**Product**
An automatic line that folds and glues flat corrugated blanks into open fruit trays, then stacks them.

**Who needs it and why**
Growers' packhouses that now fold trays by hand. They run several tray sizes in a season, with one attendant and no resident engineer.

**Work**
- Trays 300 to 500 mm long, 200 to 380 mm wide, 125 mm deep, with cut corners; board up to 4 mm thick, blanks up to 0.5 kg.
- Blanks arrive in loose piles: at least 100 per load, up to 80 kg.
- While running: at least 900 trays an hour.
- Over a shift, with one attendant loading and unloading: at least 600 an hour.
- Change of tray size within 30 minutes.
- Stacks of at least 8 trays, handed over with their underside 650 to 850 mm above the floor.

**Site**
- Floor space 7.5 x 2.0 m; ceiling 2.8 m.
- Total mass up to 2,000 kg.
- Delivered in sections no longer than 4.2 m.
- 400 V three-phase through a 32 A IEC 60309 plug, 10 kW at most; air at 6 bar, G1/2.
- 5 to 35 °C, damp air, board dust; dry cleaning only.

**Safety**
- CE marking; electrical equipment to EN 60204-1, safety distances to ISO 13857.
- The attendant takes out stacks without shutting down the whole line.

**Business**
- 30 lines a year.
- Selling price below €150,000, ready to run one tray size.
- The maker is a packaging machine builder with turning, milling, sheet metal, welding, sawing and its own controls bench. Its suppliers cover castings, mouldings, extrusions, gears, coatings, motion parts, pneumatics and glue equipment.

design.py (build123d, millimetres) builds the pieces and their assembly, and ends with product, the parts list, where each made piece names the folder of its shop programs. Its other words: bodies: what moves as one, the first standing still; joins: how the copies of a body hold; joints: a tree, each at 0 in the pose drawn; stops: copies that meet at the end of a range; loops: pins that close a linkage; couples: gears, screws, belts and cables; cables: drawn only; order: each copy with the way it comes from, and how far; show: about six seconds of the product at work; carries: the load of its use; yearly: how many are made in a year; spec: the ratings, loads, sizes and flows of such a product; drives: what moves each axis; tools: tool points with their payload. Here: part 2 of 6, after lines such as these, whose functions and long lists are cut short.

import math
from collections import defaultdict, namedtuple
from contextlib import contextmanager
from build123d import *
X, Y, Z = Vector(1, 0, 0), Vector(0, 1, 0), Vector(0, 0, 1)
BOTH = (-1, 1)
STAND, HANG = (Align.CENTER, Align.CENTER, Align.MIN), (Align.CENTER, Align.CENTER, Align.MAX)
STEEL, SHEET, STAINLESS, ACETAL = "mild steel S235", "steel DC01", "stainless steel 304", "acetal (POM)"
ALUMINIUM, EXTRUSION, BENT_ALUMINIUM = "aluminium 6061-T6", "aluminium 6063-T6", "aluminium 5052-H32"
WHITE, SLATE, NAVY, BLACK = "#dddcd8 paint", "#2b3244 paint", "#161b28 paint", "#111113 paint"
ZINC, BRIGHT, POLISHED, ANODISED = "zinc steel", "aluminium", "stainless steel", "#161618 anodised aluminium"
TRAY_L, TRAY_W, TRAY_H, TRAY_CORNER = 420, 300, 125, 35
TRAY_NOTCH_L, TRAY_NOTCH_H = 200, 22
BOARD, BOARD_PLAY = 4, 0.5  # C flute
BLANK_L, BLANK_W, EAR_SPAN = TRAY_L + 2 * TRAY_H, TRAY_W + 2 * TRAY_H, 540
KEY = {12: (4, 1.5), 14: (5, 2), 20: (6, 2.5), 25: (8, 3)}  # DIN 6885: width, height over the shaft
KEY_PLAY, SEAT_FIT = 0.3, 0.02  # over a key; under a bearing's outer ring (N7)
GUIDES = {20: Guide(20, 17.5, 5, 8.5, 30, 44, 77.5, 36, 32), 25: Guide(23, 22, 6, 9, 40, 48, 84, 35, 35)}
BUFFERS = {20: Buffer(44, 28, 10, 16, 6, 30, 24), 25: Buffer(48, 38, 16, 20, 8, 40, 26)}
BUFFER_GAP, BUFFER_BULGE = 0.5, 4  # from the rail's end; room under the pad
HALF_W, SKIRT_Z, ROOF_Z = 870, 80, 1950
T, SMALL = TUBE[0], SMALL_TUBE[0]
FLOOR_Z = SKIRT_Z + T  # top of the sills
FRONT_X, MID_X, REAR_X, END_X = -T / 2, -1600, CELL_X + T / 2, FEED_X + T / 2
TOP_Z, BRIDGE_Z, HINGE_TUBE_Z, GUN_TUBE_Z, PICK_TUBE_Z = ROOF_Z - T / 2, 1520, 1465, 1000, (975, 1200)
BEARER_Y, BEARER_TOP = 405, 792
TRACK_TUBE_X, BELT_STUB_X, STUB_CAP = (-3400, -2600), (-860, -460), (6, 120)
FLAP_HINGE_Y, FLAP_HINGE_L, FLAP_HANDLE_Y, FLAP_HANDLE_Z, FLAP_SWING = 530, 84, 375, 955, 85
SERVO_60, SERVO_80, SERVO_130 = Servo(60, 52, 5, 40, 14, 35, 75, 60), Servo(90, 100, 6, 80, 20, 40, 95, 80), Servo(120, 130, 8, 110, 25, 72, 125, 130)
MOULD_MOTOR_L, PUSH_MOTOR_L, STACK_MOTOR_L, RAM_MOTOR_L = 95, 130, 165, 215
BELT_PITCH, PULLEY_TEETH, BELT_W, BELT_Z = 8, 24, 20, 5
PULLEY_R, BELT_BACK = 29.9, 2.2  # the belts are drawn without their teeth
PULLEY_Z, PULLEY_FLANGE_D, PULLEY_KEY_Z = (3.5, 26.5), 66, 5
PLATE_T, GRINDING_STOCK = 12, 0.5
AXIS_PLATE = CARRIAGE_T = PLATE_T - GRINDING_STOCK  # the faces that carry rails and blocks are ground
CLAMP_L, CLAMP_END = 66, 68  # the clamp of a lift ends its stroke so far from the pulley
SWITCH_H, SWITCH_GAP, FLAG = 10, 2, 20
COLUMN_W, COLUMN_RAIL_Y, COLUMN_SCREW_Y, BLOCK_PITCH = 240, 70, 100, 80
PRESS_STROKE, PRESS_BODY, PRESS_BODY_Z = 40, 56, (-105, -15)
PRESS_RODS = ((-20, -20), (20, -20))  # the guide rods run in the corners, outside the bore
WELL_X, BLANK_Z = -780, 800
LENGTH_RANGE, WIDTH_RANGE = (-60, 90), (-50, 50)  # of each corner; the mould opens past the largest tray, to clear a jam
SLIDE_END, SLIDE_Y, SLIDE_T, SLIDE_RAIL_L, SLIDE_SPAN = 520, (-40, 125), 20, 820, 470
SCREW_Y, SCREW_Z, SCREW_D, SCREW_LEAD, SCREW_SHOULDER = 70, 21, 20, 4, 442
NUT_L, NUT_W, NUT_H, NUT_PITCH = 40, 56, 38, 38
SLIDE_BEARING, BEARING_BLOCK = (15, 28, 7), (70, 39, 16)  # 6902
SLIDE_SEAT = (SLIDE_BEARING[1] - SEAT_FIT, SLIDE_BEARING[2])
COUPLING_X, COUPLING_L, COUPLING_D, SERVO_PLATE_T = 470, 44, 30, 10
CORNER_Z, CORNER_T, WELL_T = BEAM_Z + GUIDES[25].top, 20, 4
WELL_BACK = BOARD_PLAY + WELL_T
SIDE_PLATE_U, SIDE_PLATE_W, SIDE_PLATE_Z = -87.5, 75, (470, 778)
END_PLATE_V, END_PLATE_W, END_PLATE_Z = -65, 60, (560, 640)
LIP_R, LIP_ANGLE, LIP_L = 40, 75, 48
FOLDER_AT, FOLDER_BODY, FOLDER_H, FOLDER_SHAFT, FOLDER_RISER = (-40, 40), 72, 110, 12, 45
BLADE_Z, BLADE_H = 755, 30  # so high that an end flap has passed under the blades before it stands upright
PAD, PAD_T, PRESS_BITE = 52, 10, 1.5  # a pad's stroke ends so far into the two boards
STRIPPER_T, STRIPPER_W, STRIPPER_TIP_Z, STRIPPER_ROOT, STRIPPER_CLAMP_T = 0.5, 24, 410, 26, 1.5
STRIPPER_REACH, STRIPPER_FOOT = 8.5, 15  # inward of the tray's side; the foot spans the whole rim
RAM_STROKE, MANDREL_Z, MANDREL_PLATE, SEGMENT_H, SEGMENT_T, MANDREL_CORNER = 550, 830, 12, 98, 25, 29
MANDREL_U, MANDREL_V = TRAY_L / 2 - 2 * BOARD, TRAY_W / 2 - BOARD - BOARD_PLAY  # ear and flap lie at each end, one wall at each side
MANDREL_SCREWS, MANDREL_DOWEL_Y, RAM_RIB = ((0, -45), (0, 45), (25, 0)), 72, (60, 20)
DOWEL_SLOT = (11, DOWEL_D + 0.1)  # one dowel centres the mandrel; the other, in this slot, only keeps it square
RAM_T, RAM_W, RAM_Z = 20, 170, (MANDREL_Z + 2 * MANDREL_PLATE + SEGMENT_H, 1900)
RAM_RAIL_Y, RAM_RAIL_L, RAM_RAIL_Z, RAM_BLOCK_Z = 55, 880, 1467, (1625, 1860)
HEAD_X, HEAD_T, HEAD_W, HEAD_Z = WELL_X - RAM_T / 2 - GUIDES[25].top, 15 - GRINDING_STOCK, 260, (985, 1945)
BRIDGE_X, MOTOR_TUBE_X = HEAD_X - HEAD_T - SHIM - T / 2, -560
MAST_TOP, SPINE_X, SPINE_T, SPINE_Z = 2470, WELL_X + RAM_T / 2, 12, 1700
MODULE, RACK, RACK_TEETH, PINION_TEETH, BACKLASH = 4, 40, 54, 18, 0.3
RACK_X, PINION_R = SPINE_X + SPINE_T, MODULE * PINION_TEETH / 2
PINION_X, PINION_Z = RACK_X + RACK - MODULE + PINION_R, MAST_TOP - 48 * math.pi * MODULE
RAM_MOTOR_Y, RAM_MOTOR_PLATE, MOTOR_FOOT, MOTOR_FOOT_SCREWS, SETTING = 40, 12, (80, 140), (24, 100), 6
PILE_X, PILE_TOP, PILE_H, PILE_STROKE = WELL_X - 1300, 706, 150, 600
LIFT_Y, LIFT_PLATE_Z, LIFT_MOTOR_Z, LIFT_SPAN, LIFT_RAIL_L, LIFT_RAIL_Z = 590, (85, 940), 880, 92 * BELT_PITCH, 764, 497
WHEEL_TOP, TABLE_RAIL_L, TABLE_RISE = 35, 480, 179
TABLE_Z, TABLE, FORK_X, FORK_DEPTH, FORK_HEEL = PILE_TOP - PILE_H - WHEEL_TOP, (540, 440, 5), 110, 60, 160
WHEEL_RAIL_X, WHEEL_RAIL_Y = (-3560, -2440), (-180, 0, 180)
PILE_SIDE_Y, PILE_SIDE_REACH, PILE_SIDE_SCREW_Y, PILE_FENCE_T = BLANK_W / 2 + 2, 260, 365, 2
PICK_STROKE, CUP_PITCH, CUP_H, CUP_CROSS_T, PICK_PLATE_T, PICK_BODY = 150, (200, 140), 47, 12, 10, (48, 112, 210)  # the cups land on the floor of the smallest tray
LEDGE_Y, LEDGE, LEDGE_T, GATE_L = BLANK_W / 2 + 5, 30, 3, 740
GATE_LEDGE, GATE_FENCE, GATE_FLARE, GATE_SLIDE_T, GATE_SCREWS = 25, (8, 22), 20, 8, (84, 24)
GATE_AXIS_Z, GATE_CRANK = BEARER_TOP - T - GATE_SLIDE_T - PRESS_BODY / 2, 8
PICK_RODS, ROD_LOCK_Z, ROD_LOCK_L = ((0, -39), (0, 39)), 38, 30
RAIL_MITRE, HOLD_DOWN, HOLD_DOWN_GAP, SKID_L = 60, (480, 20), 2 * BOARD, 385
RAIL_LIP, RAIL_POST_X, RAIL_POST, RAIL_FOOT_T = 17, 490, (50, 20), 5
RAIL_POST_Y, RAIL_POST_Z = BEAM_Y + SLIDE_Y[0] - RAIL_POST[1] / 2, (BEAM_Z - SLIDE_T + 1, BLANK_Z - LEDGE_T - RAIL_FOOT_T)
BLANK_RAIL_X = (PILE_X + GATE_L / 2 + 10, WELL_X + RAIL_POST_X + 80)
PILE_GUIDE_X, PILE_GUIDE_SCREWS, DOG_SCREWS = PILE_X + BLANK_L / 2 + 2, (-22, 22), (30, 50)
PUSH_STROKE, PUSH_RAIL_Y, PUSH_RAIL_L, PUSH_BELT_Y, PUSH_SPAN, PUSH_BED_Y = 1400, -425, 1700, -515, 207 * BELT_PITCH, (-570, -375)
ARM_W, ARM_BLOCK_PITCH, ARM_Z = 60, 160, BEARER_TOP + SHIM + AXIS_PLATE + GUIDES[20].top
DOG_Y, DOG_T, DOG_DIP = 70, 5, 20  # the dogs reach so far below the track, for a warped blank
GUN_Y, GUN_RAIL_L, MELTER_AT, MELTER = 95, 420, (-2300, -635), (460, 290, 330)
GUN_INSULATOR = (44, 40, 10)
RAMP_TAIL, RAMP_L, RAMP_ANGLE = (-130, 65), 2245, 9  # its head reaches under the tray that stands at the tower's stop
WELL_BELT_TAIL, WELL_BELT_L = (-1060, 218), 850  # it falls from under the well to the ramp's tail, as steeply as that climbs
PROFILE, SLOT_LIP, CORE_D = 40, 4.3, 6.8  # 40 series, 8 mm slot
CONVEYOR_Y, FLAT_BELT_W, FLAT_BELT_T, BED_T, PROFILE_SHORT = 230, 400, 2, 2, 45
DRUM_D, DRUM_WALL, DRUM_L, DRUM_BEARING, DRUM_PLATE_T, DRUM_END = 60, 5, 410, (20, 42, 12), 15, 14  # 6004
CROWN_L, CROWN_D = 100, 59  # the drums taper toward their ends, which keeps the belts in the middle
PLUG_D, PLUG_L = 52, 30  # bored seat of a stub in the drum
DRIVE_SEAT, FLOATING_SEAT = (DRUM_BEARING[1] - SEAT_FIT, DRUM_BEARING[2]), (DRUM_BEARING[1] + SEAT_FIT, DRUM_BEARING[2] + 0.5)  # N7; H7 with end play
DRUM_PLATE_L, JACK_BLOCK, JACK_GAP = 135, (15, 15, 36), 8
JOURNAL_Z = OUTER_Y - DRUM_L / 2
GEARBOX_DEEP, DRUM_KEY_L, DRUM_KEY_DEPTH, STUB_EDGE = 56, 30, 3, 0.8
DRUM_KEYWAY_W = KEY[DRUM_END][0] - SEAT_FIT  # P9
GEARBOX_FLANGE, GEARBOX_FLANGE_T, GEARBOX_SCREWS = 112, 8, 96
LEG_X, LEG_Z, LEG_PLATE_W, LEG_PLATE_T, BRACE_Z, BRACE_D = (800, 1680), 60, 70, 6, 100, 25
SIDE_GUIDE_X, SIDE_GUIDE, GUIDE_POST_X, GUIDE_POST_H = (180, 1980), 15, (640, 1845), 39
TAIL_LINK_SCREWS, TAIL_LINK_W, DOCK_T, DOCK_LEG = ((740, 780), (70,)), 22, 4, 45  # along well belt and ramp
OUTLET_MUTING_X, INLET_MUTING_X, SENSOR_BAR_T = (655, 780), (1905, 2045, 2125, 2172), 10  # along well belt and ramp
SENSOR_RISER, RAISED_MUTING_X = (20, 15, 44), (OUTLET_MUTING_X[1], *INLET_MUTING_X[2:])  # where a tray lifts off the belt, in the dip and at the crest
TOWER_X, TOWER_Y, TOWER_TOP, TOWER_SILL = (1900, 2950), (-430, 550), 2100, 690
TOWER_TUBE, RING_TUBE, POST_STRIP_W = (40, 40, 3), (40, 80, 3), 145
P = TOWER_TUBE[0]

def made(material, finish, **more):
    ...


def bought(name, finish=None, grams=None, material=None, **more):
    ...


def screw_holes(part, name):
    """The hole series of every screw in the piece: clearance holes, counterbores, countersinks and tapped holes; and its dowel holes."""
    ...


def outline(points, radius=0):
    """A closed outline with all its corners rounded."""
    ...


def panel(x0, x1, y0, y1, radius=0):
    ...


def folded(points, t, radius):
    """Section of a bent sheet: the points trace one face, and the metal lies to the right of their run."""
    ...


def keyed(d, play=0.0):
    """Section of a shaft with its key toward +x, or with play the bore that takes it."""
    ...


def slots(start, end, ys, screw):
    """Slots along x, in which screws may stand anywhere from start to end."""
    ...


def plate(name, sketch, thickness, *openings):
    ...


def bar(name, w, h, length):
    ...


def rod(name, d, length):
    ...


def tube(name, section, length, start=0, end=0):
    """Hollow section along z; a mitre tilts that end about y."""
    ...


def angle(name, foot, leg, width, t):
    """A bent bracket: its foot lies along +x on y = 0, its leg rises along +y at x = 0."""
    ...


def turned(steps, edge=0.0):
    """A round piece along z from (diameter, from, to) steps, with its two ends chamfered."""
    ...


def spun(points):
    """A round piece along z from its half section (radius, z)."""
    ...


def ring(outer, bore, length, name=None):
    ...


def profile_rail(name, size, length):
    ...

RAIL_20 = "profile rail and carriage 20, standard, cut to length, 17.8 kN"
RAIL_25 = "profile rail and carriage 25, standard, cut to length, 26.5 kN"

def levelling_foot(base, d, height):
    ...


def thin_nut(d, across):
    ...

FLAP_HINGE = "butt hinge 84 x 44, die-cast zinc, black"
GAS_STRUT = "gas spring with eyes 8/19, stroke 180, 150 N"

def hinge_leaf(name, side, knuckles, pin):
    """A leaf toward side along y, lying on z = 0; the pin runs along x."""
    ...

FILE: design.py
@bought(FLAP_HINGE, "black paint", 65, "zinc")
def make_flap_leaf():
    return hinge_leaf("Flap leaf", -1, [(0, FLAP_HINGE_L / 2 - 0.4)], False)


def strut_half(d, length, bore=0):
    """An eye about z, with the tube or rod along +x."""
    with BuildPart() as part:
        with BuildSketch():
            Circle(8)
            Rectangle(30, 7, align=(Align.MIN, Align.CENTER))
            Circle(4.05, mode=Mode.SUBTRACT)
        extrude(amount=2.3, both=True)
        with BuildSketch(Plane.YZ.offset(26)):
            Circle(d / 2)
        extrude(amount=length - 26)
        if bore:
            with BuildSketch(Plane.YZ.offset(40)):
                Circle(bore / 2)
            extrude(amount=length, mode=Mode.SUBTRACT)
    return part.part


@bought(GAS_STRUT, "black paint", 190, "mild steel")
def make_strut_tube():
    return strut_half(19, 330, 8.1)


@bought(GAS_STRUT, "chrome", 110, "steel C35")
def make_strut_rod():
    return strut_half(8, 290)


# ---- Drives that several axes share

PRESS_CYLINDER = "guided compact air cylinder 40 x 40, side-tapped end caps, magnetic piston, two reed switches, 754 N at 6 bar"
IDLER = "toothed idler pulley HTD 8M, 24 teeth, 20 mm belt, on two sealed bearings, with eccentric tensioning sleeve"


def servo_case(name, size, motor_l):
    """Planetary reducer, motor, encoder cap and two plugs, behind the mounting face z = 0."""
    back = -size.gear_l - motor_l
    with BuildPart() as part:
        with BuildSketch():
            RectangleRounded(size.flange, size.flange, size.flange / 10)
        extrude(amount=-18)
        add(turned([(size.flange - 4, -size.gear_l, 0), (size.pilot, 0, 3)]))
        with BuildSketch(Plane.XY.offset(20 - size.gear_l)) as square:
            Rectangle(size.square, size.square)
            chamfer(square.vertices(), size.square / 8)
        extrude(amount=-motor_l + 5)
        add(turned([(size.square - 8, back, back + 25)], 2))
        with Locations((size.square / 2, 0, back + 14), (size.square / 2, 0, back + 44)):
            Box(24, 20, 18)  # encoder plug, power and brake plug
        with Locations((0, 0, 3)):
            Cylinder(size.shaft / 2 + 0.03, 33, align=HANG, mode=Mode.SUBTRACT)
        screw_holes(part, name)
    return part.part


def output_shaft(name, d, length, key_from=None):
    with BuildPart() as part:
        add(turned([(d - 0.02, -29.9, length)], 0.5))
        if key_from:
            extrude(Pos(0, 0, key_from) * keyed(d), amount=length - key_from - 2)
        screw_holes(part, name)
    return part.part


def worm_gearmotor(name, box, deep, offset, motor_d, motor_l, bore, pilot=0, flange=0):
    """Worm box behind the mounting face z = 0, with a finned motor, fan cowl and terminal box along +x."""
    with BuildPart() as part:
        extrude(panel(-box / 2, box / 2, -box / 2, offset + 32, 8), amount=-deep)
        with Locations(Plane((box / 2, offset, -deep / 2), x_dir=Y, z_dir=X)):
            add(turned([(deep - 6, 0, 22), (motor_d - 14, 22, motor_l - 50), (motor_d, motor_l - 50, motor_l)], 3))
            with Locations((0, 0, 30)), PolarLocations(motor_d / 2 - 5, 12, 15):
                Box(9, 3, motor_l - 85, align=STAND)
            with Locations((motor_d / 2 + 5, 0, 70)):
                Box(40, 60, 70)
        if pilot:
            Cylinder(pilot / 2, 3, align=STAND)
        if flange:
            extrude(panel(-flange / 2, flange / 2, -flange / 2, flange / 2, 8), amount=-GEARBOX_FLANGE_T)
            Cylinder(DRUM_BEARING[1] / 2 - 2.05, 1.5, align=STAND)  # spigot
        with Locations((0, 0, 3)):
            Cylinder(bore / 2 + 0.03, 33 if pilot else deep + 3, align=HANG, mode=Mode.SUBTRACT)
        screw_holes(part, name)
    return part.part


def flanged_pulley():
    low, high = PULLEY_Z
    with BuildPart() as part:
        add(turned([(PULLEY_FLANGE_D, low, low + 1), (2 * PULLEY_R, low, high), (PULLEY_FLANGE_D, high - 1, high)]))
        with BuildSketch(Plane.XY.offset(low + 1)):
            with PolarLocations(PULLEY_R - 0.8, PULLEY_TEETH, 180 / PULLEY_TEETH):
                Circle(2.6)
        extrude(amount=BELT_W + 1, mode=Mode.SUBTRACT)
    return part.part


@bought("timing pulley HTD 8M, 24 teeth, 20 mm belt, bore 20, keyway", "blackened steel", 420, "steel C45")
def make_drive_pulley():
    with BuildPart() as part:
        add(flanged_pulley())
        extrude(keyed(SERVO_80.shaft, KEY_PLAY), amount=30, mode=Mode.SUBTRACT)
        screw_holes(part, "Drive pulley")
    return part.part


@bought(IDLER, BRIGHT, 210, "aluminium")
def make_idler_pulley():
    with BuildPart() as part:
        add(flanged_pulley())
        Hole(13.03)
    return part.part


@bought(IDLER, "bright steel", 90, "steel C45")
def make_idler_sleeve():
    with BuildPart() as part:
        add(turned([(32, 0, PULLEY_Z[0] - 0.1), (26, 0, 28), (32, PULLEY_Z[1] + 0.1, 28)]))  # its screw is drawn in the middle, not 3 off it
        screw_holes(part, "Idler sleeve")
    return part.part


def endless_belt(span, radius, thickness, width):
    with BuildPart() as part:
        with BuildSketch():
            with Locations((span / 2, 0)):
                SlotCenterToCenter(span, 2 * (radius + thickness))
                SlotCenterToCenter(span, 2 * radius, mode=Mode.SUBTRACT)
        extrude(amount=width)
    return part.part


@bought("toothed belt clamp HTD 8M, 20 mm belt, 8 teeth", BRIGHT, 130, "aluminium")
def make_belt_clamp():
    with BuildPart() as part:
        with Locations((0, 0, BELT_Z - 1)):
            Box(CLAMP_L, 30, GUIDES[20].top - BELT_Z + 1, align=STAND)
            Box(CLAMP_L, BELT_BACK, BELT_W + 1.5, align=STAND, mode=Mode.SUBTRACT)
        screw_holes(part, "Belt clamp")
    return part.part


def cylinder_rods(places, piston, guide, play=0.0):
    with BuildSketch() as sketch:
        Circle(piston / 2 + play)
        with Locations(*places):
            Circle(guide / 2 + play)
    return sketch.sketch


@bought(PRESS_CYLINDER, BRIGHT, 560, "aluminium")
def make_press_cylinder():
    back, front = PRESS_BODY_Z
    with BuildPart() as part:
        with BuildSketch(Plane.XY.offset(back)):
            RectangleRounded(PRESS_BODY, PRESS_BODY, 3)
            with Locations((-PRESS_BODY / 2, 14), (PRESS_BODY / 2, 14)):
                Rectangle(6, 5, mode=Mode.SUBTRACT)  # switch grooves
        extrude(amount=front - back)
        extrude(cylinder_rods(PRESS_RODS, 12, 8, 0.04), amount=back + 15, mode=Mode.SUBTRACT)
        with Locations((-12, 0, back), (12, 0, back)):
            Cylinder(6, 14, align=HANG)  # push-in fittings
        screw_holes(part, "Press cylinder")
    return part.part


@bought(PRESS_CYLINDER, "chrome", 210, "steel C45")
def make_press_yoke():
    with BuildPart() as part:
        Box(PRESS_BODY - 4, PRESS_BODY - 4, 10, align=HANG)
        extrude(cylinder_rods(PRESS_RODS, 12, 8), amount=PRESS_BODY_Z[0] + 15.5)
        screw_holes(part, "Press yoke")
    return part.part


@bought("inductive limit switch 18 x 30 x 10, 24 V PNP, senses steel 5 over its top", "#e07818 plastic", 25)
def make_limit_switch():
    return plate("Limit switch", panel(-15, 15, -9, 9, 2), SWITCH_H)


def flag_height(rail):
    return GUIDES[rail].top - SWITCH_H - SWITCH_GAP


@made(STEEL, ZINC)
def make_flag_20():
    return bar("Flag 20", FLAG, FLAG, flag_height(20))


@made(STEEL, ZINC)
def make_flag_25():
    return bar("Flag 25", FLAG, FLAG, flag_height(25))


def buffer_stop(name, rail):
    """The pad faces -x, and takes the whole end of a rail block, beside and above the rail."""
    size = BUFFERS[rail]
    with BuildPart() as part:
        Box(size.back, size.w, size.h, align=STAND)
        with Locations((-(size.back + size.pad) / 2, 0, BUFFER_BULGE)):
            Box(size.pad, size.w, size.h - BUFFER_BULGE, align=STAND)
        screw_holes(part, name)
    return part.part


@bought("buffer stop 44 x 28: steel block with a bonded urethane pad 10 thick, 90 Shore A", "#d9a520 plastic", 145, "steel C45")
def make_end_buffer():
    return buffer_stop("End buffer", 20)


@bought("buffer stop 48 x 38: steel block with a bonded urethane pad 16 thick, 90 Shore A", "#d9a520 plastic", 265, "steel C45")
def make_ram_buffer():
    return buffer_stop("Ram buffer", 25)


# ---- Mould slides and corner units

TWIN_SCREW = "lead screw set Tr20 x 4, right and left hand, ends machined, with two bronze block nuts"
MOULD_SERVO = "AC servo motor 230 V 200 W, absolute encoder, with planetary reducer 10:1, 60 mm flange"
ROTARY_ACTUATOR = "pneumatic rotary vane actuator, 90 degrees, ball bearings, two reed switches, 8 N m at 6 bar"


@made(ALUMINIUM, BRIGHT)
def make_slide_bed():
    (near, far), notch = SLIDE_Y, COUPLING_X - 4
    edge = [(-SLIDE_END, near), (SLIDE_END, near), (SLIDE_END, SCREW_Y - 26), (notch, SCREW_Y - 26), (notch, SCREW_Y + 26), (SLIDE_END, SCREW_Y + 26), (SLIDE_END, far), (-SLIDE_END, far)]
    return plate("Slide bed", outline(edge, 7), SLIDE_T)


@bought(RAIL_25, "ground steel", 2630, "bearing steel")
def make_slide_rail():
    return profile_rail("Slide rail", 25, SLIDE_RAIL_L)


@bought(TWIN_SCREW, "bright steel", 1900, "steel C45")
def make_twin_screw():
    bore, _, width = SLIDE_BEARING
    steps = [(d, -end, end) for d, end in ((SCREW_D, SCREW_SHOULDER - 2), (bore + 3, SCREW_SHOULDER), (bore + 0.01, SCREW_SHOULDER + width + 1))]
    return turned([*steps, (SERVO_60.shaft - 0.02, 0, COUPLING_X + COUPLING_L / 2)], 0.5)


def block_nut(name):
    with BuildPart() as part:
        Box(NUT_W, NUT_H, NUT_L)
        Hole(SCREW_D / 2 + 0.05)
        screw_holes(part, name)
    return part.part


@bought(TWIN_SCREW, "bronze", 620, "phosphor bronze")
def make_right_hand_nut():
    return block_nut("Right hand nut")


@bought(TWIN_SCREW, "bronze", 620, "phosphor bronze")
def make_left_hand_nut():
    return block_nut("Left hand nut")


@bought("BEARING 6902")
def make_screw_bearing_inner():
    return ring(19.2, SLIDE_BEARING[0], SLIDE_BEARING[2])


@bought("BEARING 6902")
def make_screw_bearing_outer():
    return ring(SLIDE_BEARING[1], 19.3, SLIDE_BEARING[2])


def bearing_seat(top, seat):
    """The cut for a seat (diameter, depth) from the face z = top, with its lead-in and a shoulder for the outer ring."""
    r, floor, shoulder = seat[0] / 2, top - seat[1], round(seat[0]) / 2 - 2
    return spun([(0, 0), (shoulder, 0), (shoulder, floor), (r, floor), (r, top - 0.4), (r + 0.4, top), (0, top)])


@made(ALUMINIUM, BRIGHT)
def make_bearing_block():
    w, h, t = BEARING_BLOCK
    with BuildPart() as part:
        extrude(panel(-w / 2, w / 2, -SCREW_Z, h - SCREW_Z, 2), amount=t)
        add(bearing_seat(t, SLIDE_SEAT), mode=Mode.SUBTRACT)
        screw_holes(part, "Bearing block")
    return part.part


@bought("jaw coupling 30 x 44, bores 14, two set screws, 12 N m", "#b02820 paint", 70, "aluminium")
def make_coupling():
    return ring(COUPLING_D, SERVO_60.shaft, COUPLING_L, "Coupling")


@made(ALUMINIUM, BRIGHT)
def make_servo_plate():
    with BuildPart() as part:
        extrude(outline([(-52, -SCREW_Z - SLIDE_T), (52, -SCREW_Z - SLIDE_T), (52, -10), (32, 34), (-32, 34), (-52, -10)], 4), amount=SERVO_PLATE_T)
        Hole(SERVO_60.pilot / 2 + 0.1)
        screw_holes(part, "Servo plate")
    return part.part


@bought(MOULD_SERVO, "#26282b paint", 1900)
def make_mould_motor():
    return servo_case("Mould motor", SERVO_60, MOULD_MOTOR_L)


@bought(MOULD_SERVO, "bright steel", 78, "steel C45")
def make_mould_output():
    return output_shaft("Mould output", SERVO_60.shaft, SERVO_60.shaft_l)


@made(ALUMINIUM, BRIGHT)
def make_corner_carrier():
    """Alike on both faces, so that one piece serves the left and the right corners."""
    edge = [(-130, WELL_BACK), (-30, WELL_BACK), (WELL_BACK, -30), (WELL_BACK, -97), (165, -97), (165, -35), (50, 80), (50, 175), (-15, 245), (-65, 245), (-130, 175)]
    with BuildPart() as part:
        extrude(outline(edge, 9), amount=CORNER_T / 2, both=True)
        screw_holes(part, "Corner carrier")
    return part.part


def well_plate(name, width, heights):
    rise, lip = heights[1] - heights[0], math.radians(LIP_ANGLE)
    with BuildPart() as part:
        extrude(folded([(0, 0), (0, rise), (LIP_L * math.sin(lip), rise + LIP_L * math.cos(lip))], WELL_T, LIP_R), amount=width / 2, both=True)
        screw_holes(part, name)
    return part.part


@made(STAINLESS, POLISHED)
def make_well_side_plate():
    return well_plate("Well side plate", SIDE_PLATE_W, SIDE_PLATE_Z)


@made(STAINLESS, POLISHED)
def make_well_end_plate():
    return well_plate("Well end plate", END_PLATE_W, END_PLATE_Z)


@made("stainless spring steel 301", POLISHED, flexible=True)
def make_stripper():
    """Springs aside as the tray goes down, and its level foot stops the rim when the mandrel rises."""
    nose, tip = -WELL_BACK - STRIPPER_REACH, STRIPPER_TIP_Z - SIDE_PLATE_Z[0]
    with BuildPart() as part:
        extrude(folded([(nose + STRIPPER_FOOT, tip), (nose, tip), (0, -4), (0, STRIPPER_ROOT)], STRIPPER_T, 2), amount=STRIPPER_W / 2, both=True)
        screw_holes(part, "Stripper")
    return part.part


@made(STAINLESS, POLISHED)
def make_stripper_clamp():
    return plate("Stripper clamp", panel(3, STRIPPER_ROOT, -STRIPPER_W / 2, STRIPPER_W / 2, 2), STRIPPER_CLAMP_T)


@made(ALUMINIUM, BRIGHT)
def make_folder_riser():
    return bar("Folder riser", 60, 60, FOLDER_RISER)


@bought(ROTARY_ACTUATOR, BRIGHT, 950, "aluminium")
def make_folder_actuator():
    with BuildPart() as part:
        for z, height in ((-FOLDER_H, 20), (-16, 16)):
            with BuildSketch(Plane.XY.offset(z)):
                RectangleRounded(FOLDER_BODY - 4, FOLDER_BODY - 4, 10)
            extrude(amount=height)
        Cylinder(FOLDER_BODY / 2 - 5, FOLDER_H, align=HANG)
        with Locations((FOLDER_BODY / 2, 0, -40), (FOLDER_BODY / 2, 0, -65)):
            Cylinder(6, 20, rotation=(0, 90, 0))  # push-in fittings
        Cylinder(FOLDER_SHAFT / 2 + 0.03, 30, align=HANG, mode=Mode.SUBTRACT)
        screw_holes(part, "Folder actuator")
    return part.part


@bought(ROTARY_ACTUATOR, "bright steel", 60, "steel C45")
def make_folder_shaft():
    return output_shaft("Folder shaft", FOLDER_SHAFT, 36, 6)


@made(ALUMINIUM, ANODISED)
def make_ear_blade():
    """When shut it lays the ear on the mandrel's cut corner and on its end, and so makes both 45 degree folds."""
    face, crease = BOARD_PLAY - BOARD - FOLDER_AT[0], BOARD_PLAY + BOARD - TRAY_CORNER - FOLDER_AT[1]
    edge = [(-14, 14), (-14, -10), (face - 33, crease + 33), (face, crease), (face, crease - 40), (face + 14, crease - 40), (face + 14, crease + 8), (10, 14)]
    with BuildPart() as part:
        extrude(outline(edge, 6), amount=BLADE_H / 2, both=True)
        extrude(keyed(FOLDER_SHAFT, KEY_PLAY), amount=BLADE_H, both=True, mode=Mode.SUBTRACT)
        screw_holes(part, "Ear blade")
    return part.part


@made(ALUMINIUM, BRIGHT)
def make_press_pad():
    return plate("Press pad", panel(-PAD / 2, PAD / 2, -PAD / 2, PAD / 2, 5), PAD_T)


# ---- Ram and mandrel

RAM_SERVO = "AC servo motor 400 V 1.5 kW, absolute encoder, 24 V spring brake, with planetary reducer 5:1"
RACK_SET = "rack and pinion set, module 4, 18 teeth, hardened"


@made(STEEL, ZINC)
def make_head_plate():
    return plate("Head plate", panel(-HEAD_W / 2, HEAD_W / 2, 0, HEAD_Z[1] - HEAD_Z[0], 8), HEAD_T)


@made(STEEL, ZINC)
def make_head_stay():
    """Props the head plate's lower end against the gun tube."""
    return plate("Head stay", panel(-40, HEAD_X - HEAD_T - MID_X, -20, 20, 2), PLATE_T, slots(-12 - SETTING, 12 + SETTING, [0], 10))


@made(STEEL, ZINC)
def make_stay_cleat():
    return bar("Stay cleat", PLATE_T, 40, 35)


@bought(RAIL_25, "ground steel", 2820, "bearing steel")
def make_ram_rail():
    return profile_rail("Ram rail", 25, RAM_RAIL_L)


@made(ALUMINIUM, BRIGHT)
def make_ram():
    return plate("Ram", panel(-RAM_W / 2, RAM_W / 2, 0, RAM_Z[1] - RAM_Z[0], 5), RAM_T)


@made(ALUMINIUM, BRIGHT)
def make_ram_rib():
    return bar("Ram rib", *RAM_RIB, SPINE_Z - RAM_Z[0] - 1)


@made(ALUMINIUM, ANODISED)
def make_rack_spine():
    return bar("Rack spine", SPINE_T, RACK, MAST_TOP - SPINE_Z)


@bought(RACK_SET, "bright steel", 7500, "steel C45")
def make_rack():
    """Hangs down from its top; a tooth gap lies at every whole pitch."""
    pitch, flank = math.pi * MODULE, math.tan(math.radians(20))
    root, tip = (pitch / 4 + BACKLASH / 4 + depth * flank for depth in (-1.25 * MODULE, MODULE))
    with BuildPart() as part:
        with BuildSketch(Plane.XZ):
            add(panel(0, RACK, -RACK_TEETH * pitch, 0))
            with Locations(*[(RACK, -k * pitch) for k in range(RACK_TEETH + 1)]):
                add(outline([(0, -tip), (0, tip), (-2.25 * MODULE, root), (-2.25 * MODULE, -root)]), mode=Mode.SUBTRACT)
        extrude(amount=RACK / 2, both=True)
        screw_holes(part, "Rack")
    return part.part


@bought(RACK_SET, "blackened steel", 1100, "steel C45")
def make_pinion():
    pressure = math.radians(20)
    base, root, tip = PINION_R * math.cos(pressure), PINION_R - 1.25 * MODULE, PINION_R + MODULE
    half = (math.pi * MODULE - BACKLASH) / 4 / PINION_R + math.tan(pressure) - pressure
    flank = []
    for r in (base + (tip - base) * (k / 5) ** 2 for k in range(6)):
        roll = math.acos(base / r)
        flank.append((r * math.cos(half - math.tan(roll) + roll), r * math.sin(half - math.tan(roll) + roll)))
    other, foot = [(x, -y) for x, y in flank], ((root - 1) * math.cos(half), (root - 1) * math.sin(half))
    with BuildSketch() as tooth:
        with BuildLine():
            Spline(*other)
            Line(other[-1], flank[-1])
            Spline(*flank[::-1])
            Polyline(flank[0], foot, (foot[0], -foot[1]), other[0])
        make_face()
    with BuildPart() as part:
        with BuildSketch():
            Circle(root)
            with PolarLocations(0, PINION_TEETH):
                add(tooth.sketch)
            add(keyed(SERVO_130.shaft, KEY_PLAY), mode=Mode.SUBTRACT)
        extrude(amount=RACK / 2, both=True)
        with BuildSketch(Plane.XY.offset(RACK / 2)):
            Circle(SERVO_130.shaft / 2 + 10)
            add(keyed(SERVO_130.shaft, KEY_PLAY), mode=Mode.SUBTRACT)
        extrude(amount=12)  # hub
        screw_holes(part, "Pinion")
    return part.part


@made(STEEL, ZINC)
def make_ram_motor_plate():
    x, top = MOTOR_TUBE_X - MOTOR_FOOT[0] / 2 - PINION_X, ROOF_Z - T - PLATE_T - PINION_Z
    with BuildPart() as part:
        extrude(outline([(-68, -70), (68, -70), (x + 70, top - 20), (x + 70, top), (x, top), (x, 70), (-68, 70)]), amount=RAM_MOTOR_PLATE)
        Hole(SERVO_130.pilot / 2 + 0.25)
        screw_holes(part, "Ram motor plate")
    return part.part


@made(STEEL, ZINC)
def make_ram_motor_foot():
    """Slides and swivels on its screws, which sets the backlash and squares the pinion to the rack."""
    (w, h), reach = MOTOR_FOOT, MOTOR_FOOT_SCREWS[0] / 2 + SETTING
    return plate("Ram motor foot", panel(-w / 2, w / 2, -h / 2, h / 2, 6), PLATE_T, slots(-reach, reach, [side * MOTOR_FOOT_SCREWS[1] / 2 for side in BOTH], 10))


@bought(RAM_SERVO, "#26282b paint", 14500)
def make_ram_motor():
    return servo_case("Ram motor", SERVO_130, RAM_MOTOR_L)


@bought(RAM_SERVO, "bright steel", 400, "steel C45")
def make_ram_output():
    return output_shaft("Ram output", SERVO_130.shaft, SERVO_130.shaft_l, 12)


def mandrel_plate(name, slotted=False):
    """The tray's floor, drawn in along both sides to pass the strippers."""
    u, v, c = MANDREL_U, MANDREL_V, MANDREL_CORNER
    waist = TRAY_L / 2 + SIDE_PLATE_U + STRIPPER_W / 2 + 2
    quarter = [(u, v - c), (u - c, v), (waist + 8, v), (waist, v - 8)]
    half = quarter + [(-x, y) for x, y in quarter[::-1]]
    with BuildPart() as part:
        with BuildSketch():
            add(outline(half + [(-x, -y) for x, y in half], 7))
            with Locations((-95, 0), (95, 0)):
                RectangleRounded(110, 150, 25, mode=Mode.SUBTRACT)  # lets the air in as the mandrel leaves the tray
            if slotted:
                with Locations((0, MANDREL_DOWEL_Y)):
                    SlotOverall(*DOWEL_SLOT, rotation=90, mode=Mode.SUBTRACT)
        extrude(amount=MANDREL_PLATE)
        screw_holes(part, name)
    return part.part


@made(ALUMINIUM, BRIGHT)
def make_mandrel_sole():
    return mandrel_plate("Mandrel sole")


@made(ALUMINIUM, BRIGHT)
def make_mandrel_top():
    return mandrel_plate("Mandrel top", slotted=True)


@made(ACETAL, "white plastic")
def make_mandrel_corner():
    half = MANDREL_CORNER / math.sqrt(2)
    return plate("Mandrel corner", outline([(0, -half), (0, half), (-SEGMENT_T, half + SEGMENT_T), (-SEGMENT_T, -half - SEGMENT_T)]), SEGMENT_H)


# ---- Feeder and gluing

PILE_MOTOR = "brake motor 400 V 0.37 kW with worm gearbox 60:1, output flange and 20 mm shaft, 80 N m"
PUSH_SERVO = "AC servo motor 230 V 750 W, absolute encoder, with planetary reducer 5:1, 80 mm flange"
PICK_CYLINDER = "guided air cylinder 32 x 150, slide bearings, spring-applied rod lock, two reed switches, 483 N at 6 bar"


@made(STEEL, ZINC)
def make_pile_column():
    return plate("Pile column", panel(LIFT_MOTOR_Z - LIFT_PLATE_Z[1], LIFT_MOTOR_Z - LIFT_PLATE_Z[0], -COLUMN_W / 2, COLUMN_W / 2, 6), AXIS_PLATE, pilot_hole())


def pilot_hole():
    return Circle(SERVO_80.pilot / 2 + 0.25)


@bought(RAIL_20, "ground steel", 1700, "bearing steel")
def make_pile_rail():
    return profile_rail("Pile rail", 20, LIFT_RAIL_L)


@bought(PILE_MOTOR, "#1c4f86 paint", 12500)
def make_pile_motor():
    return worm_gearmotor("Pile motor", 100, 150, 50, 135, 270, SERVO_80.shaft, SERVO_80.pilot)


@bought(PILE_MOTOR, "bright steel", 175, "steel C45")
def make_pile_output():
    return output_shaft("Pile output", SERVO_80.shaft, SERVO_80.shaft_l, PULLEY_KEY_Z)


@bought("timing belt HTD 8M, 20 wide, endless, 1664 long", "black rubber", 160, "rubber", flexible=True)
def make_pile_belt():
    return endless_belt(LIFT_SPAN, PULLEY_R, BELT_BACK, BELT_W)


@made(STEEL, ZINC)
def make_pile_carriage():
    return plate("Pile carriage", panel(-FORK_X - 20, FORK_X + 20, -FORK_DEPTH - 10, FORK_HEEL + 10, 6), CARRIAGE_T)


@made(STEEL, ZINC)
def make_pile_fork():
    reach = LIFT_Y - GUIDES[20].top - CARRIAGE_T + TABLE[1] / 2 - 10
    return plate("Pile fork", outline([(0, -FORK_DEPTH), (250, -FORK_DEPTH), (reach, -20), (reach, 0), (45, 0), (35, 15), (20, FORK_HEEL), (0, FORK_HEEL)]), PLATE_T)


@made(STEEL, ZINC)
def make_pile_table():
    return plate("Pile table", panel(-TABLE[0] / 2, TABLE[0] / 2, -TABLE[1] / 2, TABLE[1] / 2, 20), TABLE[2])


@made(STAINLESS, POLISHED)
def make_pile_guide():
    (far, near), height = (MID_X - PILE_GUIDE_X - shift for shift in LENGTH_RANGE), BEARER_TOP - T + WELL_T - FLOOR_Z
    with BuildPart() as part:
        extrude(folded([(far + 12, 0), (0, 0), (0, height), (far + 12, height)], WELL_T, 5), amount=40, both=True)
        extrude(Plane.XZ * slots(near, far, PILE_GUIDE_SCREWS, 6), amount=height, dir=Y, mode=Mode.SUBTRACT)
    return part.part


def flared_guide(t, width, height, wing, flare, feet, screws):
    """An upright sheet beside the pile, with both its edges bent back. It stands on one slotted flange and may hang on a second: feet gives the y of their screws."""
    spans = [[y - PILE_SIDE_Y - shift for shift in WIDTH_RANGE[::-1]] for y in feet]
    section = [(spans[0][1] + 12, 0), (0, 0), (0, height), *((far + 12, height) for _, far in spans[1:])]
    relief, back, along = 3.5 * t, wing * math.sin(math.radians(flare)), wing * math.cos(math.radians(flare))
    half = width / 2 + 2 * t
    with BuildPart() as part:
        extrude(folded(section, t, 1.25 * t), amount=width / 2, both=True)
        extrude(Plane.XZ.offset(-relief) * folded([(back, -half - along), (0, -half), (0, half), (back, half + along)], t, 1.25 * t), amount=height - len(feet) * relief, dir=Y)
        for k, span in enumerate(spans):
            extrude(Plane.XZ.offset(k * (t - height)) * slots(*span, screws, 6), amount=t, dir=Y, mode=Mode.SUBTRACT)
    return part.part


@made(STAINLESS, POLISHED)
def make_pile_side_guide():
    return flared_guide(LEDGE_T, 44, BEARER_TOP - T - FLOOR_Z, 40, 20, (PILE_SIDE_SCREW_Y, BEARER_Y), [0])

@made(STAINLESS, POLISHED)
def make_pile_fence():
    span = TRACK_TUBE_X[1] - TRACK_TUBE_X[0]
    return flared_guide(PILE_FENCE_T, span + T, 160, 120, 15, (PILE_SIDE_SCREW_Y,), [side * span / 2 for side in BOTH])


def wheel_rail(name, length):
    with BuildPart() as part:
        extrude(Plane.YZ * outline([(-20, 0), (20, 0), (20, 28), (18, 28), (18, 2), (-18, 2), (-18, 28), (-20, 28)]), amount=length)
        with Locations(*[(x, 0, WHEEL_TOP - 15) for x in range(40, length, 80)]):
            Cylinder(15, 36, rotation=(90, 0, 90))
        screw_holes(part, name)
    return part.part


@bought("gravity wheel rail 40 x 35, 1120 long, galvanised, plastic wheels", ZINC, 1100, "zinc steel")
def make_wheel_rail():
    return wheel_rail("Wheel rail", WHEEL_RAIL_X[1] - WHEEL_RAIL_X[0])


@bought("gravity wheel rail 40 x 35, 480 long, galvanised, plastic wheels", ZINC, 470, "zinc steel")
def make_table_wheel_rail():
    return wheel_rail("Table wheel rail", TABLE_RAIL_L)


@bought("pile of die-cut corrugated tray blanks", "#b98a55 paint", 6300, "card", prop=True)
def make_blank_pile():
    u, v = TRAY_L / 2, TRAY_W / 2
    quarter = [(BLANK_L / 2, v - TRAY_CORNER), (u, v - TRAY_CORNER), (u - TRAY_CORNER, v), (EAR_SPAN / 2, v), (EAR_SPAN / 2, BLANK_W / 2)]
    half = quarter + [(-x, y) for x, y in quarter[::-1]]
    return plate("Blank pile", outline(half + [(-x, -y) for x, y in half]), PILE_H)


@made(STEEL, ZINC)
def make_pick_plate():
    return plate("Pick plate", panel(-90, 90, -25, PICK_TUBE_Z[1] - PICK_TUBE_Z[0] + 25, 6), PICK_PLATE_T)


@bought(PICK_CYLINDER, BRIGHT, 2300, "aluminium")
def make_pick_cylinder():
    with BuildPart() as part:
        with BuildSketch(Plane.XY.offset(20)):
            RectangleRounded(*PICK_BODY[:2], 3)
        extrude(amount=PICK_BODY[2])
        extrude(cylinder_rods(PICK_RODS, 16, 16, 0.04), amount=PICK_BODY[2] + 10, mode=Mode.SUBTRACT)
        with BuildSketch(Plane.YZ.offset(PICK_BODY[0] / 2)):
            with Locations((0, ROD_LOCK_Z)):
                Circle(16)
        extrude(amount=ROD_LOCK_L)  # the lock grips the rod whenever the air is off
        screw_holes(part, "Pick cylinder")
    return part.part


@bought(PICK_CYLINDER, "chrome", 1500, "steel C45")
def make_pick_yoke():
    with BuildPart() as part:
        Box(PICK_BODY[0] - 4, PICK_BODY[1] - 2, 12, align=STAND)
        extrude(cylinder_rods(PICK_RODS, 16, 16), amount=PICK_BODY[2] + 9.5)
        screw_holes(part, "Pick yoke")
    return part.part


@made(ALUMINIUM, BRIGHT)
def make_cup_cross():
    u, v = (p / 2 + 18 for p in CUP_PITCH)
    half = [(u, -v), (u, 36 - v), (20, 36 - v), (20, v - 36), (u, v - 36), (u, v), (-u, v), (-u, v - 36), (-75, v - 36), (-75, 36 - v), (-u, 36 - v), (-u, -v)]
    return plate("Cup cross", outline(half, 10), CUP_CROSS_T)


@bought("vacuum suction cup 40 mm, nitrile, on a sprung M10 stem, 42 N", "black rubber", 60, "brass and nitrile", threads=[{"male": True, "d": 10, "pitch": 1.5, "from": [0, 0, CUP_H], "to": [0, 0, CUP_H + 12]}])
def make_suction_cup():  # the stem's 10 of spring travel is left out
    return spun([(2, 6), (18, 0), (20, 0), (20, 1.5), (9, 11), (9, 20), (5, 20), (5, 38), (9, 38), (9, CUP_H), (5, CUP_H), (5, CUP_H + 12), (2, CUP_H + 12)])


@made(STAINLESS, POLISHED)
def make_gate():
    """Its flared edge centres the falling blank; its stem is cranked clear of the pile and reaches down to the cylinder."""
    (upstand, slant), flare, foot = GATE_FENCE, math.radians(GATE_FLARE), GATE_AXIS_Z - 22 - BLANK_Z
    with BuildPart() as part:
        section = [(GATE_CRANK, foot), (GATE_CRANK, -70), (0, -46), (0, upstand), (slant * math.sin(flare), upstand + slant * math.cos(flare))]
        extrude(folded(section, LEDGE_T, 4), amount=GATE_L / 2, both=True)
        for side in BOTH:
            extrude(Plane.YZ * outline([(-20, side * GATE_L / 2), (-32, side * 40), (foot, side * 40), (foot, side * GATE_L / 2)]), amount=GATE_CRANK + LEDGE_T, dir=X, mode=Mode.SUBTRACT)
        screw_holes(part, "Gate")
    return part.part


@made(STAINLESS, POLISHED)
def make_gate_ledge():
    return bar("Gate ledge", GATE_LEDGE, LEDGE_T, GATE_L)


@made(STEEL, ZINC)
def make_gate_slide():
    """x runs outward from the bearer's middle; the hoses rise through the notch."""
    reach = WIDTH_RANGE[1] + GATE_SCREWS[1] / 2
    half = [(-reach - 13, 56), (reach + 13, 56), (reach + 13, 26), (27 + GATE_CRANK, 26)]
    return plate("Gate slide", outline(half + [(x, -y) for x, y in half[::-1]], 5), GATE_SLIDE_T, slots(-reach, reach, [side * GATE_SCREWS[0] / 2 for side in BOTH], 8))


@made(STAINLESS, POLISHED)
def make_blank_rail():
    section = outline([(0, 0), (LEDGE, 0), (LEDGE, LEDGE_T), (LEDGE_T, LEDGE_T), (LEDGE_T, LEDGE_T + RAIL_LIP), (0, LEDGE_T + RAIL_LIP)])
    length = BLANK_RAIL_X[1] - BLANK_RAIL_X[0]
    with BuildPart() as part:
        extrude(section, amount=length)
        split(bisect_by=Plane.XY.rotated((0, -RAIL_MITRE, 0)), keep=Keep.TOP)  # the mitre leads the blank's ear in
        split(bisect_by=Plane.XY.offset(length).rotated((0, RAIL_MITRE, 0)), keep=Keep.BOTTOM)
    return part.part


@made(STAINLESS, POLISHED)
def make_hold_down():
    """Keeps the blank's edge on its rail under the glue guns."""
    length, width = HOLD_DOWN
    with BuildPart() as part:
        extrude(folded([(length, 0), (50, 0), (0, 18)], LEDGE_T, 4), amount=width / 2, both=True)
    return part.part


@made(ALUMINIUM, BRIGHT)
def make_centre_skid():
    """Its nose lifts a drooping flap, and its back carries the middle of the blank."""
    top = BLANK_Z - BEARER_TOP + T
    return plate("Centre skid", outline([(-T / 2, 0), (T / 2, 0), (T, top - 30), (SKID_L, top - 15), (SKID_L, top), (40, top), (-40, top - 28)], 3), PLATE_T)


@made(STAINLESS, POLISHED)
def make_rail_foot():
    return plate("Rail foot", panel(-RAIL_POST[0] / 2, RAIL_POST[0] / 2, -12, LEDGE_Y - RAIL_POST_Y + 6, 4), RAIL_FOOT_T)


@made(ALUMINIUM, BRIGHT)
def make_rail_post():
    return bar("Rail post", *RAIL_POST, RAIL_POST_Z[1] - RAIL_POST_Z[0])


@made(ALUMINIUM, BRIGHT)
def make_blank_stop():
    """Straddles the rail's lip, which its screw presses against the inner leg."""
    edge = [(-28, 0), (-LEDGE_T, 0), (-LEDGE_T, RAIL_LIP + 1), (9, RAIL_LIP + 1), (9, 0), (23, 0), (23, 32), (-28, 32)]
    return plate("Blank stop", outline(edge, 1), 15)


@made(STEEL, BLACK)
def make_pusher_bed():
    return plate("Pusher bed", panel(-55, PUSH_SPAN + 55, *(y - PUSH_BELT_Y for y in PUSH_BED_Y), 6), AXIS_PLATE, pilot_hole())


@bought(RAIL_20, "ground steel", 3750, "bearing steel")
def make_pusher_rail():
    return profile_rail("Pusher rail", 20, PUSH_RAIL_L)


@bought(PUSH_SERVO, "#26282b paint", 5200)
def make_pusher_motor():
    return servo_case("Pusher motor", SERVO_80, PUSH_MOTOR_L)


@bought(PUSH_SERVO, "bright steel", 175, "steel C45")
def make_pusher_output():
    return output_shaft("Pusher output", SERVO_80.shaft, SERVO_80.shaft_l, PULLEY_KEY_Z)


@bought("timing belt HTD 8M, 20 wide, endless, 3504 long", "black rubber", 335, "rubber", flexible=True)
def make_pusher_belt():
    return endless_belt(PUSH_SPAN, PULLEY_R, BELT_BACK, BELT_W)


@made(ALUMINIUM, BRIGHT)
def make_pusher_arm():
    head = ARM_BLOCK_PITCH / 2 + 28
    half = [(ARM_W / 2, PUSH_BELT_Y - PUSH_RAIL_Y - 15), (ARM_W / 2, -70), (head, -26), (head, 26), (ARM_W / 2, 110), (ARM_W / 2, DOG_Y + 25 - PUSH_RAIL_Y)]
    return plate("Pusher arm", outline(half + [(-x, y) for x, y in half[::-1]], 6), PLATE_T)


@made(STAINLESS, POLISHED)
def make_pusher_dog():
    end = DOG_SCREWS[1] - LENGTH_RANGE[0]
    with BuildPart() as part:
        add(angle("Pusher dog", end + 10, ARM_Z - BLANK_Z + DOG_DIP, 30, DOG_T))
        extrude(Plane.XZ * slots(DOG_SCREWS[0], end, [0], 5), amount=DOG_T, dir=Y, mode=Mode.SUBTRACT)
    return part.part


@made(EXTRUSION, BRIGHT)
def make_gun_rail():
    return slotted_profile("Gun rail", 1, GUN_RAIL_L)


@made("phenolic laminate", "#6b4423 plastic")
def make_gun_insulator():
    """Keeps the gun's heat out of the rail."""
    return bar("Gun insulator", *GUN_INSULATOR)


@bought("hot-melt spray gun, heater 230 V 200 W with sensor and cut-out, valve 24 V", "#d9701a paint", 900)
def make_glue_gun():
    with BuildPart() as part:
        with Locations((20, 0, 25)):
            Box(40, 44, 130, align=HANG)
            Cylinder(14, 35, align=STAND)  # valve
        with Locations((20, 0, -105)):
            Cone(3, 9, 30, align=HANG)  # nozzle
        screw_holes(part, "Glue gun")
    return part.part


@made(SHEET, ZINC)
def make_melter_shelf():
    half = MELTER[1] / 2 + 15
    with BuildPart() as part:
        extrude(folded([(half, 35), (half, 0), (-half, 0), (-half, 35)], 3, 3.5), amount=(MID_X - TRACK_TUBE_X[1] + T) / 2, both=True)
        screw_holes(part, "Melter shelf")
    return part.part


@bought("hot-melt unit 5 l with piston pump, 400 V 3 kW, with thermostat and thermal cut-out", "#3d6ea5 paint", 32000)
def make_melter():
    length, width, height = MELTER
    with BuildPart() as part:
        Box(length + 50, width, 4, align=STAND)
        extrude(panel(-length / 2, length / 2, -width / 2, width / 2, 20), amount=height)
        extrude(panel(-190, -10, -90, 90, 15), amount=height + 22)  # tank lid
        with Locations((length / 2, -50, 120), (length / 2, 50, 120)):
            Cylinder(14, 40, rotation=(0, 90, 0))  # hose ports
        screw_holes(part, "Melter")
    return part.part


# ---- Conveyors

BELT_MOTOR = "motor 400 V 0.18 kW with hollow-shaft worm gearbox 10:1, square output flange, 11 N m"


def profile_section(cells):
    """A 40 x 40 or 40 x 80 extrusion; its cells lie along y."""
    half, centres = PROFILE / 2, [(k - (cells - 1) / 2) * PROFILE for k in range(cells)]
    flank = [(half, 4.1), (half - SLOT_LIP, 4.1), (half - SLOT_LIP, 10), (half - 7, 10), (half - 12.3, 4.7)]
    slot = outline(flank + [(x, -y) for x, y in flank[::-1]])
    with BuildSketch() as section:
        Rectangle(PROFILE, cells * PROFILE)
        chamfer(section.vertices(), 1.5)
        for y in centres:
            for turn in (0, 180, *[90] * (y == centres[-1]), *[270] * (y == centres[0])):
                add(Pos(0, y) * Rot(0, 0, turn) * slot, mode=Mode.SUBTRACT)
            with Locations((0, y)):
                Circle(CORE_D / 2, mode=Mode.SUBTRACT)
        if cells > 1:
            add(outline([(16, -6), (16, 6), (5, 12), (-5, 12), (-16, 6), (-16, -6), (-5, -12), (5, -12)]), mode=Mode.SUBTRACT)
    return section.sketch


def slotted_profile(name, cells, length):
    return plate(name, profile_section(cells), length)


def lower_slot_z(x):
    """Height of the ramp rail's lower slot."""
    slope = math.radians(RAMP_ANGLE)
    return RAMP_TAIL[1] + (x - RAMP_TAIL[0]) * math.tan(slope) - PROFILE / math.cos(slope)


@made(EXTRUSION, BRIGHT)
def make_ramp_rail():
    return slotted_profile("Ramp rail", 2, RAMP_L - 2 * PROFILE_SHORT)


@made(EXTRUSION, BRIGHT)
def make_well_belt_rail():
    return slotted_profile("Well belt rail", 2, WELL_BELT_L - 2 * PROFILE_SHORT)


@made(EXTRUSION, BRIGHT)
def make_short_leg():
    return slotted_profile("Short leg", 1, round(lower_slot_z(LEG_X[0])) - 25 - LEG_Z)


@made(EXTRUSION, BRIGHT)
def make_tall_leg():
    return slotted_profile("Tall leg", 1, round(lower_slot_z(LEG_X[1])) - 25 - LEG_Z)


@made(EXTRUSION, BRIGHT)
def make_cross_brace():
    return slotted_profile("Cross brace", 1, 2 * CONVEYOR_Y - PROFILE)


@made(ALUMINIUM, BRIGHT)
def make_long_brace():
    return rod("Long brace", BRACE_D, LEG_X[1] - LEG_X[0] - PROFILE)


@made(STEEL, BLACK)
def make_leg_plate():
    half = LEG_PLATE_W / 2
    return plate("Leg plate", outline([(-half, 62), (half, 62), (half, -30), (half - 9, -100), (9 - half, -100), (-half, -30)], 8), LEG_PLATE_T)


@bought("levelling foot M8, plated steel base 50, 200 kg", "chrome", 130, "zinc steel", threads=[{"male": True, "d": 8, "pitch": 1.25, "from": [0, 0, 31], "to": [0, 0, LEG_Z + 18]}])
def make_conveyor_foot():
    return levelling_foot(50, 8, LEG_Z + 18)


@bought("ISO4035 M8")
def make_conveyor_foot_nut():
    return thin_nut(8, 13)


@bought("ISO4035 M6")
def make_jack_nut():
    return thin_nut(6, 10)


@bought("T-slot nut for profile, slot 8, M6, steel", ZINC, 14, "mild steel")
def make_slot_nut():
    flank = [(3.9, 1.2), (3.9, 0), (6.75, 0), (6.75, -4), (4.4, -6.4)]
    with BuildPart() as part:
        extrude(Plane.YZ * outline(flank + [(-y, z) for y, z in flank[::-1]]), amount=11, both=True)
        screw_holes(part, "Slot nut")
    return part.part


def slider_bed(name, length):
    half = CONVEYOR_Y - PROFILE / 2
    with BuildPart() as part:
        extrude(folded([(-half, -15), (-half, DRUM_D / 2), (half, DRUM_D / 2), (half, -15)], BED_T, 2.5), amount=length / 2, both=True)
        screw_holes(part, name)
    return part.part


@made("galvanised steel DX51D", ZINC)
def make_ramp_bed():
    return slider_bed("Ramp bed", RAMP_L / 2 - PROFILE_SHORT - 1)


@made("galvanised steel DX51D", ZINC)
def make_well_belt_bed():
    return slider_bed("Well belt bed", WELL_BELT_L - 2 * PROFILE_SHORT)


@made(STEEL, "steel")
def make_drum_shell():
    bore = DRUM_D / 2 - DRUM_WALL
    end = [(bore, PLUG_L), (PLUG_D / 2, PLUG_L), (PLUG_D / 2, STUB_EDGE), (PLUG_D / 2 + STUB_EDGE, 0), (CROWN_D / 2, 0), (DRUM_D / 2, CROWN_L)]
    return spun(end + [(r, DRUM_L - z) for r, z in end[::-1]])


def stub_steps():
    bore, _, width = DRUM_BEARING
    return [(PLUG_D - 0.06, -PLUG_L, 2), (bore + 6, 0, JOURNAL_Z), (bore + 0.01, 0, JOURNAL_Z + width + 1)]


def drive_stub_steps():
    return [*stub_steps(), (DRUM_END - 0.02, 0, JOURNAL_Z + DRUM_PLATE_T + GEARBOX_DEEP - 10)]


@made(STEEL, "steel")
def make_drum_stub():
    return turned(stub_steps(), STUB_EDGE)


@made(STEEL, "steel")
def make_drive_stub():
    with BuildPart() as part:
        add(turned(drive_stub_steps(), STUB_EDGE))
        with BuildSketch(Plane(drum_key_place())):
            SlotOverall(DRUM_KEY_L, DRUM_KEYWAY_W)
        extrude(amount=KEY[DRUM_END][0], mode=Mode.SUBTRACT)
    return part.part


def drum_key_place():
    return at((DRUM_END / 2 - DRUM_KEY_DEPTH, 0, JOURNAL_Z + DRUM_PLATE_T + 22), X, Z)


@bought("parallel key DIN 6885 A 5 x 5 x 30", "steel", 6, "steel C45")
def make_drum_key():
    with BuildPart() as part:
        with BuildSketch():
            SlotOverall(DRUM_KEY_L, KEY[DRUM_END][0])
        extrude(amount=KEY[DRUM_END][0])
    return part.part


def drum_plate(name, half, seat):
    """Slides along the rail's upper slot to tension the belt."""
    with BuildPart() as part:
        extrude(outline([(-half, -half), (half, -half), (DRUM_PLATE_L, -20), (DRUM_PLATE_L, 20), (half, half), (-half, half)], 8), amount=DRUM_PLATE_T)
        add(bearing_seat(DRUM_PLATE_T, seat), mode=Mode.SUBTRACT)
        screw_holes(part, name)
    return part.part


@made(ALUMINIUM, BRIGHT)
def make_drum_plate():
    return drum_plate("Drum plate", 27, FLOATING_SEAT)  # lower than the belt, so that a tray slides off sideways


@made(ALUMINIUM, BRIGHT)
def make_drive_plate():
    return drum_plate("Drive plate", GEARBOX_FLANGE / 2, DRIVE_SEAT)


@made(STEEL, ZINC)
def make_jack_block():
    """Its screw pushes the idler's plate outward."""
    return bar("Jack block", *JACK_BLOCK)


@bought("BEARING 6004")
def make_drum_bearing_inner():
    return ring(27, DRUM_BEARING[0], DRUM_BEARING[2])


@bought("BEARING 6004")
def make_drum_bearing_outer():
    return ring(DRUM_BEARING[1], 27.1, DRUM_BEARING[2])


@bought(BELT_MOTOR, "#1c4f86 paint", 5400)
def make_belt_motor():
    return worm_gearmotor("Belt motor", 80, GEARBOX_DEEP, 30, 110, 190, 25, flange=GEARBOX_FLANGE)


@bought(BELT_MOTOR, "bright steel", 150, "steel C45")
def make_belt_motor_hub():
    with BuildPart() as part:
        Cylinder(12.5, GEARBOX_DEEP, align=HANG)
        extrude(keyed(DRUM_END, KEY_PLAY), amount=-GEARBOX_DEEP, mode=Mode.SUBTRACT)
    return part.part


@bought("PVC conveyor belt 400 x 2, spliced endless, 4685 long", "#1f2c33 plastic", 4350, "rubber", flexible=True)
def make_ramp_band():
    return endless_belt(RAMP_L, DRUM_D / 2, FLAT_BELT_T, FLAT_BELT_W)


@bought("PVC conveyor belt 400 x 2, spliced endless, 1895 long", "#1f2c33 plastic", 1750, "rubber", flexible=True)
def make_well_belt_band():
    return endless_belt(WELL_BELT_L, DRUM_D / 2, FLAT_BELT_T, FLAT_BELT_W)


@made(ALUMINIUM, BRIGHT)
def make_side_guide():
    return bar("Side guide", SIDE_GUIDE, SIDE_GUIDE, SIDE_GUIDE_X[1] - SIDE_GUIDE_X[0])


@made(ACETAL, "black plastic")
def make_guide_post():
    return bar("Guide post", 60, PROFILE, GUIDE_POST_H)


@made(STEEL, BLACK)
def make_tail_link():
    """Ties the ramp's tail to the well belt; it passes under the two drums, from one lower slot to the other."""
    (first, last), (end,) = TAIL_LINK_SCREWS
    spine = [spot(frame, (x, 0, -PROFILE)) for frame, x in ((WELL_BELT, first - 14), (WELL_BELT, last + 20), (RAMP, -40), (RAMP, end + 14))]
    return plate("Tail link", outline([(p.X, p.Z + side * TAIL_LINK_W / 2) for side in BOTH for p in spine[::side]], 4), LEG_PLATE_T)


@made(STEEL, BLACK)
def make_dock_angle():
    """Ties a rail of the ramp to the tower."""
    slope = math.radians(RAMP_ANGLE)
    with BuildPart() as part:
        extrude(folded([(-DOCK_LEG * math.cos(slope), -DOCK_LEG * math.sin(slope)), (0, 0), (0, -DOCK_LEG)], DOCK_T, 5), amount=PROFILE / 2, both=True)
        screw_holes(part, "Dock angle")
    return part.part


@made(ALUMINIUM, ANODISED)
def make_outlet_sensor_bar():
    return bar("Outlet sensor bar", PROFILE, SENSOR_BAR_T, OUTLET_MUTING_X[-1] - OUTLET_MUTING_X[0] + 50)


@made(ALUMINIUM, ANODISED)
def make_inlet_sensor_bar():
    return bar("Inlet sensor bar", PROFILE, SENSOR_BAR_T, INLET_MUTING_X[-1] - INLET_MUTING_X[0] + 50)


@made(ALUMINIUM, ANODISED)
def make_sensor_riser():
    return bar("Sensor riser", *SENSOR_RISER)


@bought("corrugated fruit tray 420 x 300 x 125, formed by the line", "#ee7fa5 paint", 170, "card", prop=True, inside="#9a6634 paint")
def make_tray():
    with BuildPart() as part:
        for wall, mode in ((0, Mode.ADD), (BOARD, Mode.SUBTRACT)):
            with BuildSketch(Plane.XY.offset(wall)) as floor:
                Rectangle(TRAY_L - 2 * wall, TRAY_W - 2 * wall)
                chamfer(floor.vertices(), TRAY_CORNER - wall / 2)
            extrude(amount=TRAY_H - wall, mode=mode)
        half = TRAY_NOTCH_L / 2
        notch = outline([(-half, TRAY_H), (half, TRAY_H), (half - 15, TRAY_H - TRAY_NOTCH_H), (15 - half, TRAY_H - TRAY_NOTCH_H)])
        extrude(Plane.XZ * notch, amount=TRAY_W, both=True, mode=Mode.SUBTRACT)
    return part.part


# ---- Tower

STACK_SERVO = "AC servo motor 230 V 750 W, absolute encoder, 24 V spring brake, with planetary reducer 10:1, 80 mm flange"
RODLESS = "guided rodless air cylinder 25 x 400, adjustable end stops, two reed switches, 295 N at 6 bar"
HAND_SCREW = "lead screw set Tr20 x 4, 12 mm journal and stop collar, with bronze block nut"
TOWER_L, TOWER_W = TOWER_X[1] - TOWER_X[0] - 2 * P, TOWER_Y[1] - TOWER_Y[0] - 2 * P  # between the posts


@made(STEEL, WHITE)
def make_tower_post():
    return tube("Tower post", TOWER_TUBE, TOWER_TOP - SKIRT_Z)


@made(STEEL, WHITE)
def make_tower_front_post():
    return tube("Tower front post", TOWER_TUBE, TOWER_TOP - SKIRT_Z)


@bought("square end plug for 40 x 40 x 3 hollow section, flat head", "white plastic", 9, "LDPE")
def make_post_plug():
    wall = TOWER_TUBE[2]
    with BuildPart() as part:
        extrude(panel(-P / 2, P / 2, -P / 2, P / 2, 1.5 * wall), amount=2)
        with BuildSketch():
            RectangleRounded(P - 2 * wall + 0.04, P - 2 * wall + 0.04, 2)  # its ribs, 1 larger, are drawn squeezed flat
            Rectangle(P - 2 * wall - 4, P - 2 * wall - 4, mode=Mode.SUBTRACT)
        extrude(amount=-14)
    return part.part


@made(STEEL, WHITE)
def make_tower_sill():
    return tube("Tower sill", TOWER_TUBE, TOWER_L)


@made(STEEL, WHITE)
def make_pillar_bearer():
    return tube("Pillar bearer", TOWER_TUBE, TOWER_L)


@made(STEEL, WHITE)
def make_tower_top_rail():
    return tube("Tower top rail", TOWER_TUBE, TOWER_L)


@made(STEEL, WHITE)
def make_tower_ring():
    return tube("Tower ring", RING_TUBE, TOWER_L)


@made(STEEL, WHITE)
def make_tower_tie():
    return tube("Tower tie", TOWER_TUBE, TOWER_W)


@made(STEEL, WHITE)
def make_deck_bearer():
    return tube("Deck bearer", TOWER_TUBE, TOWER_W)
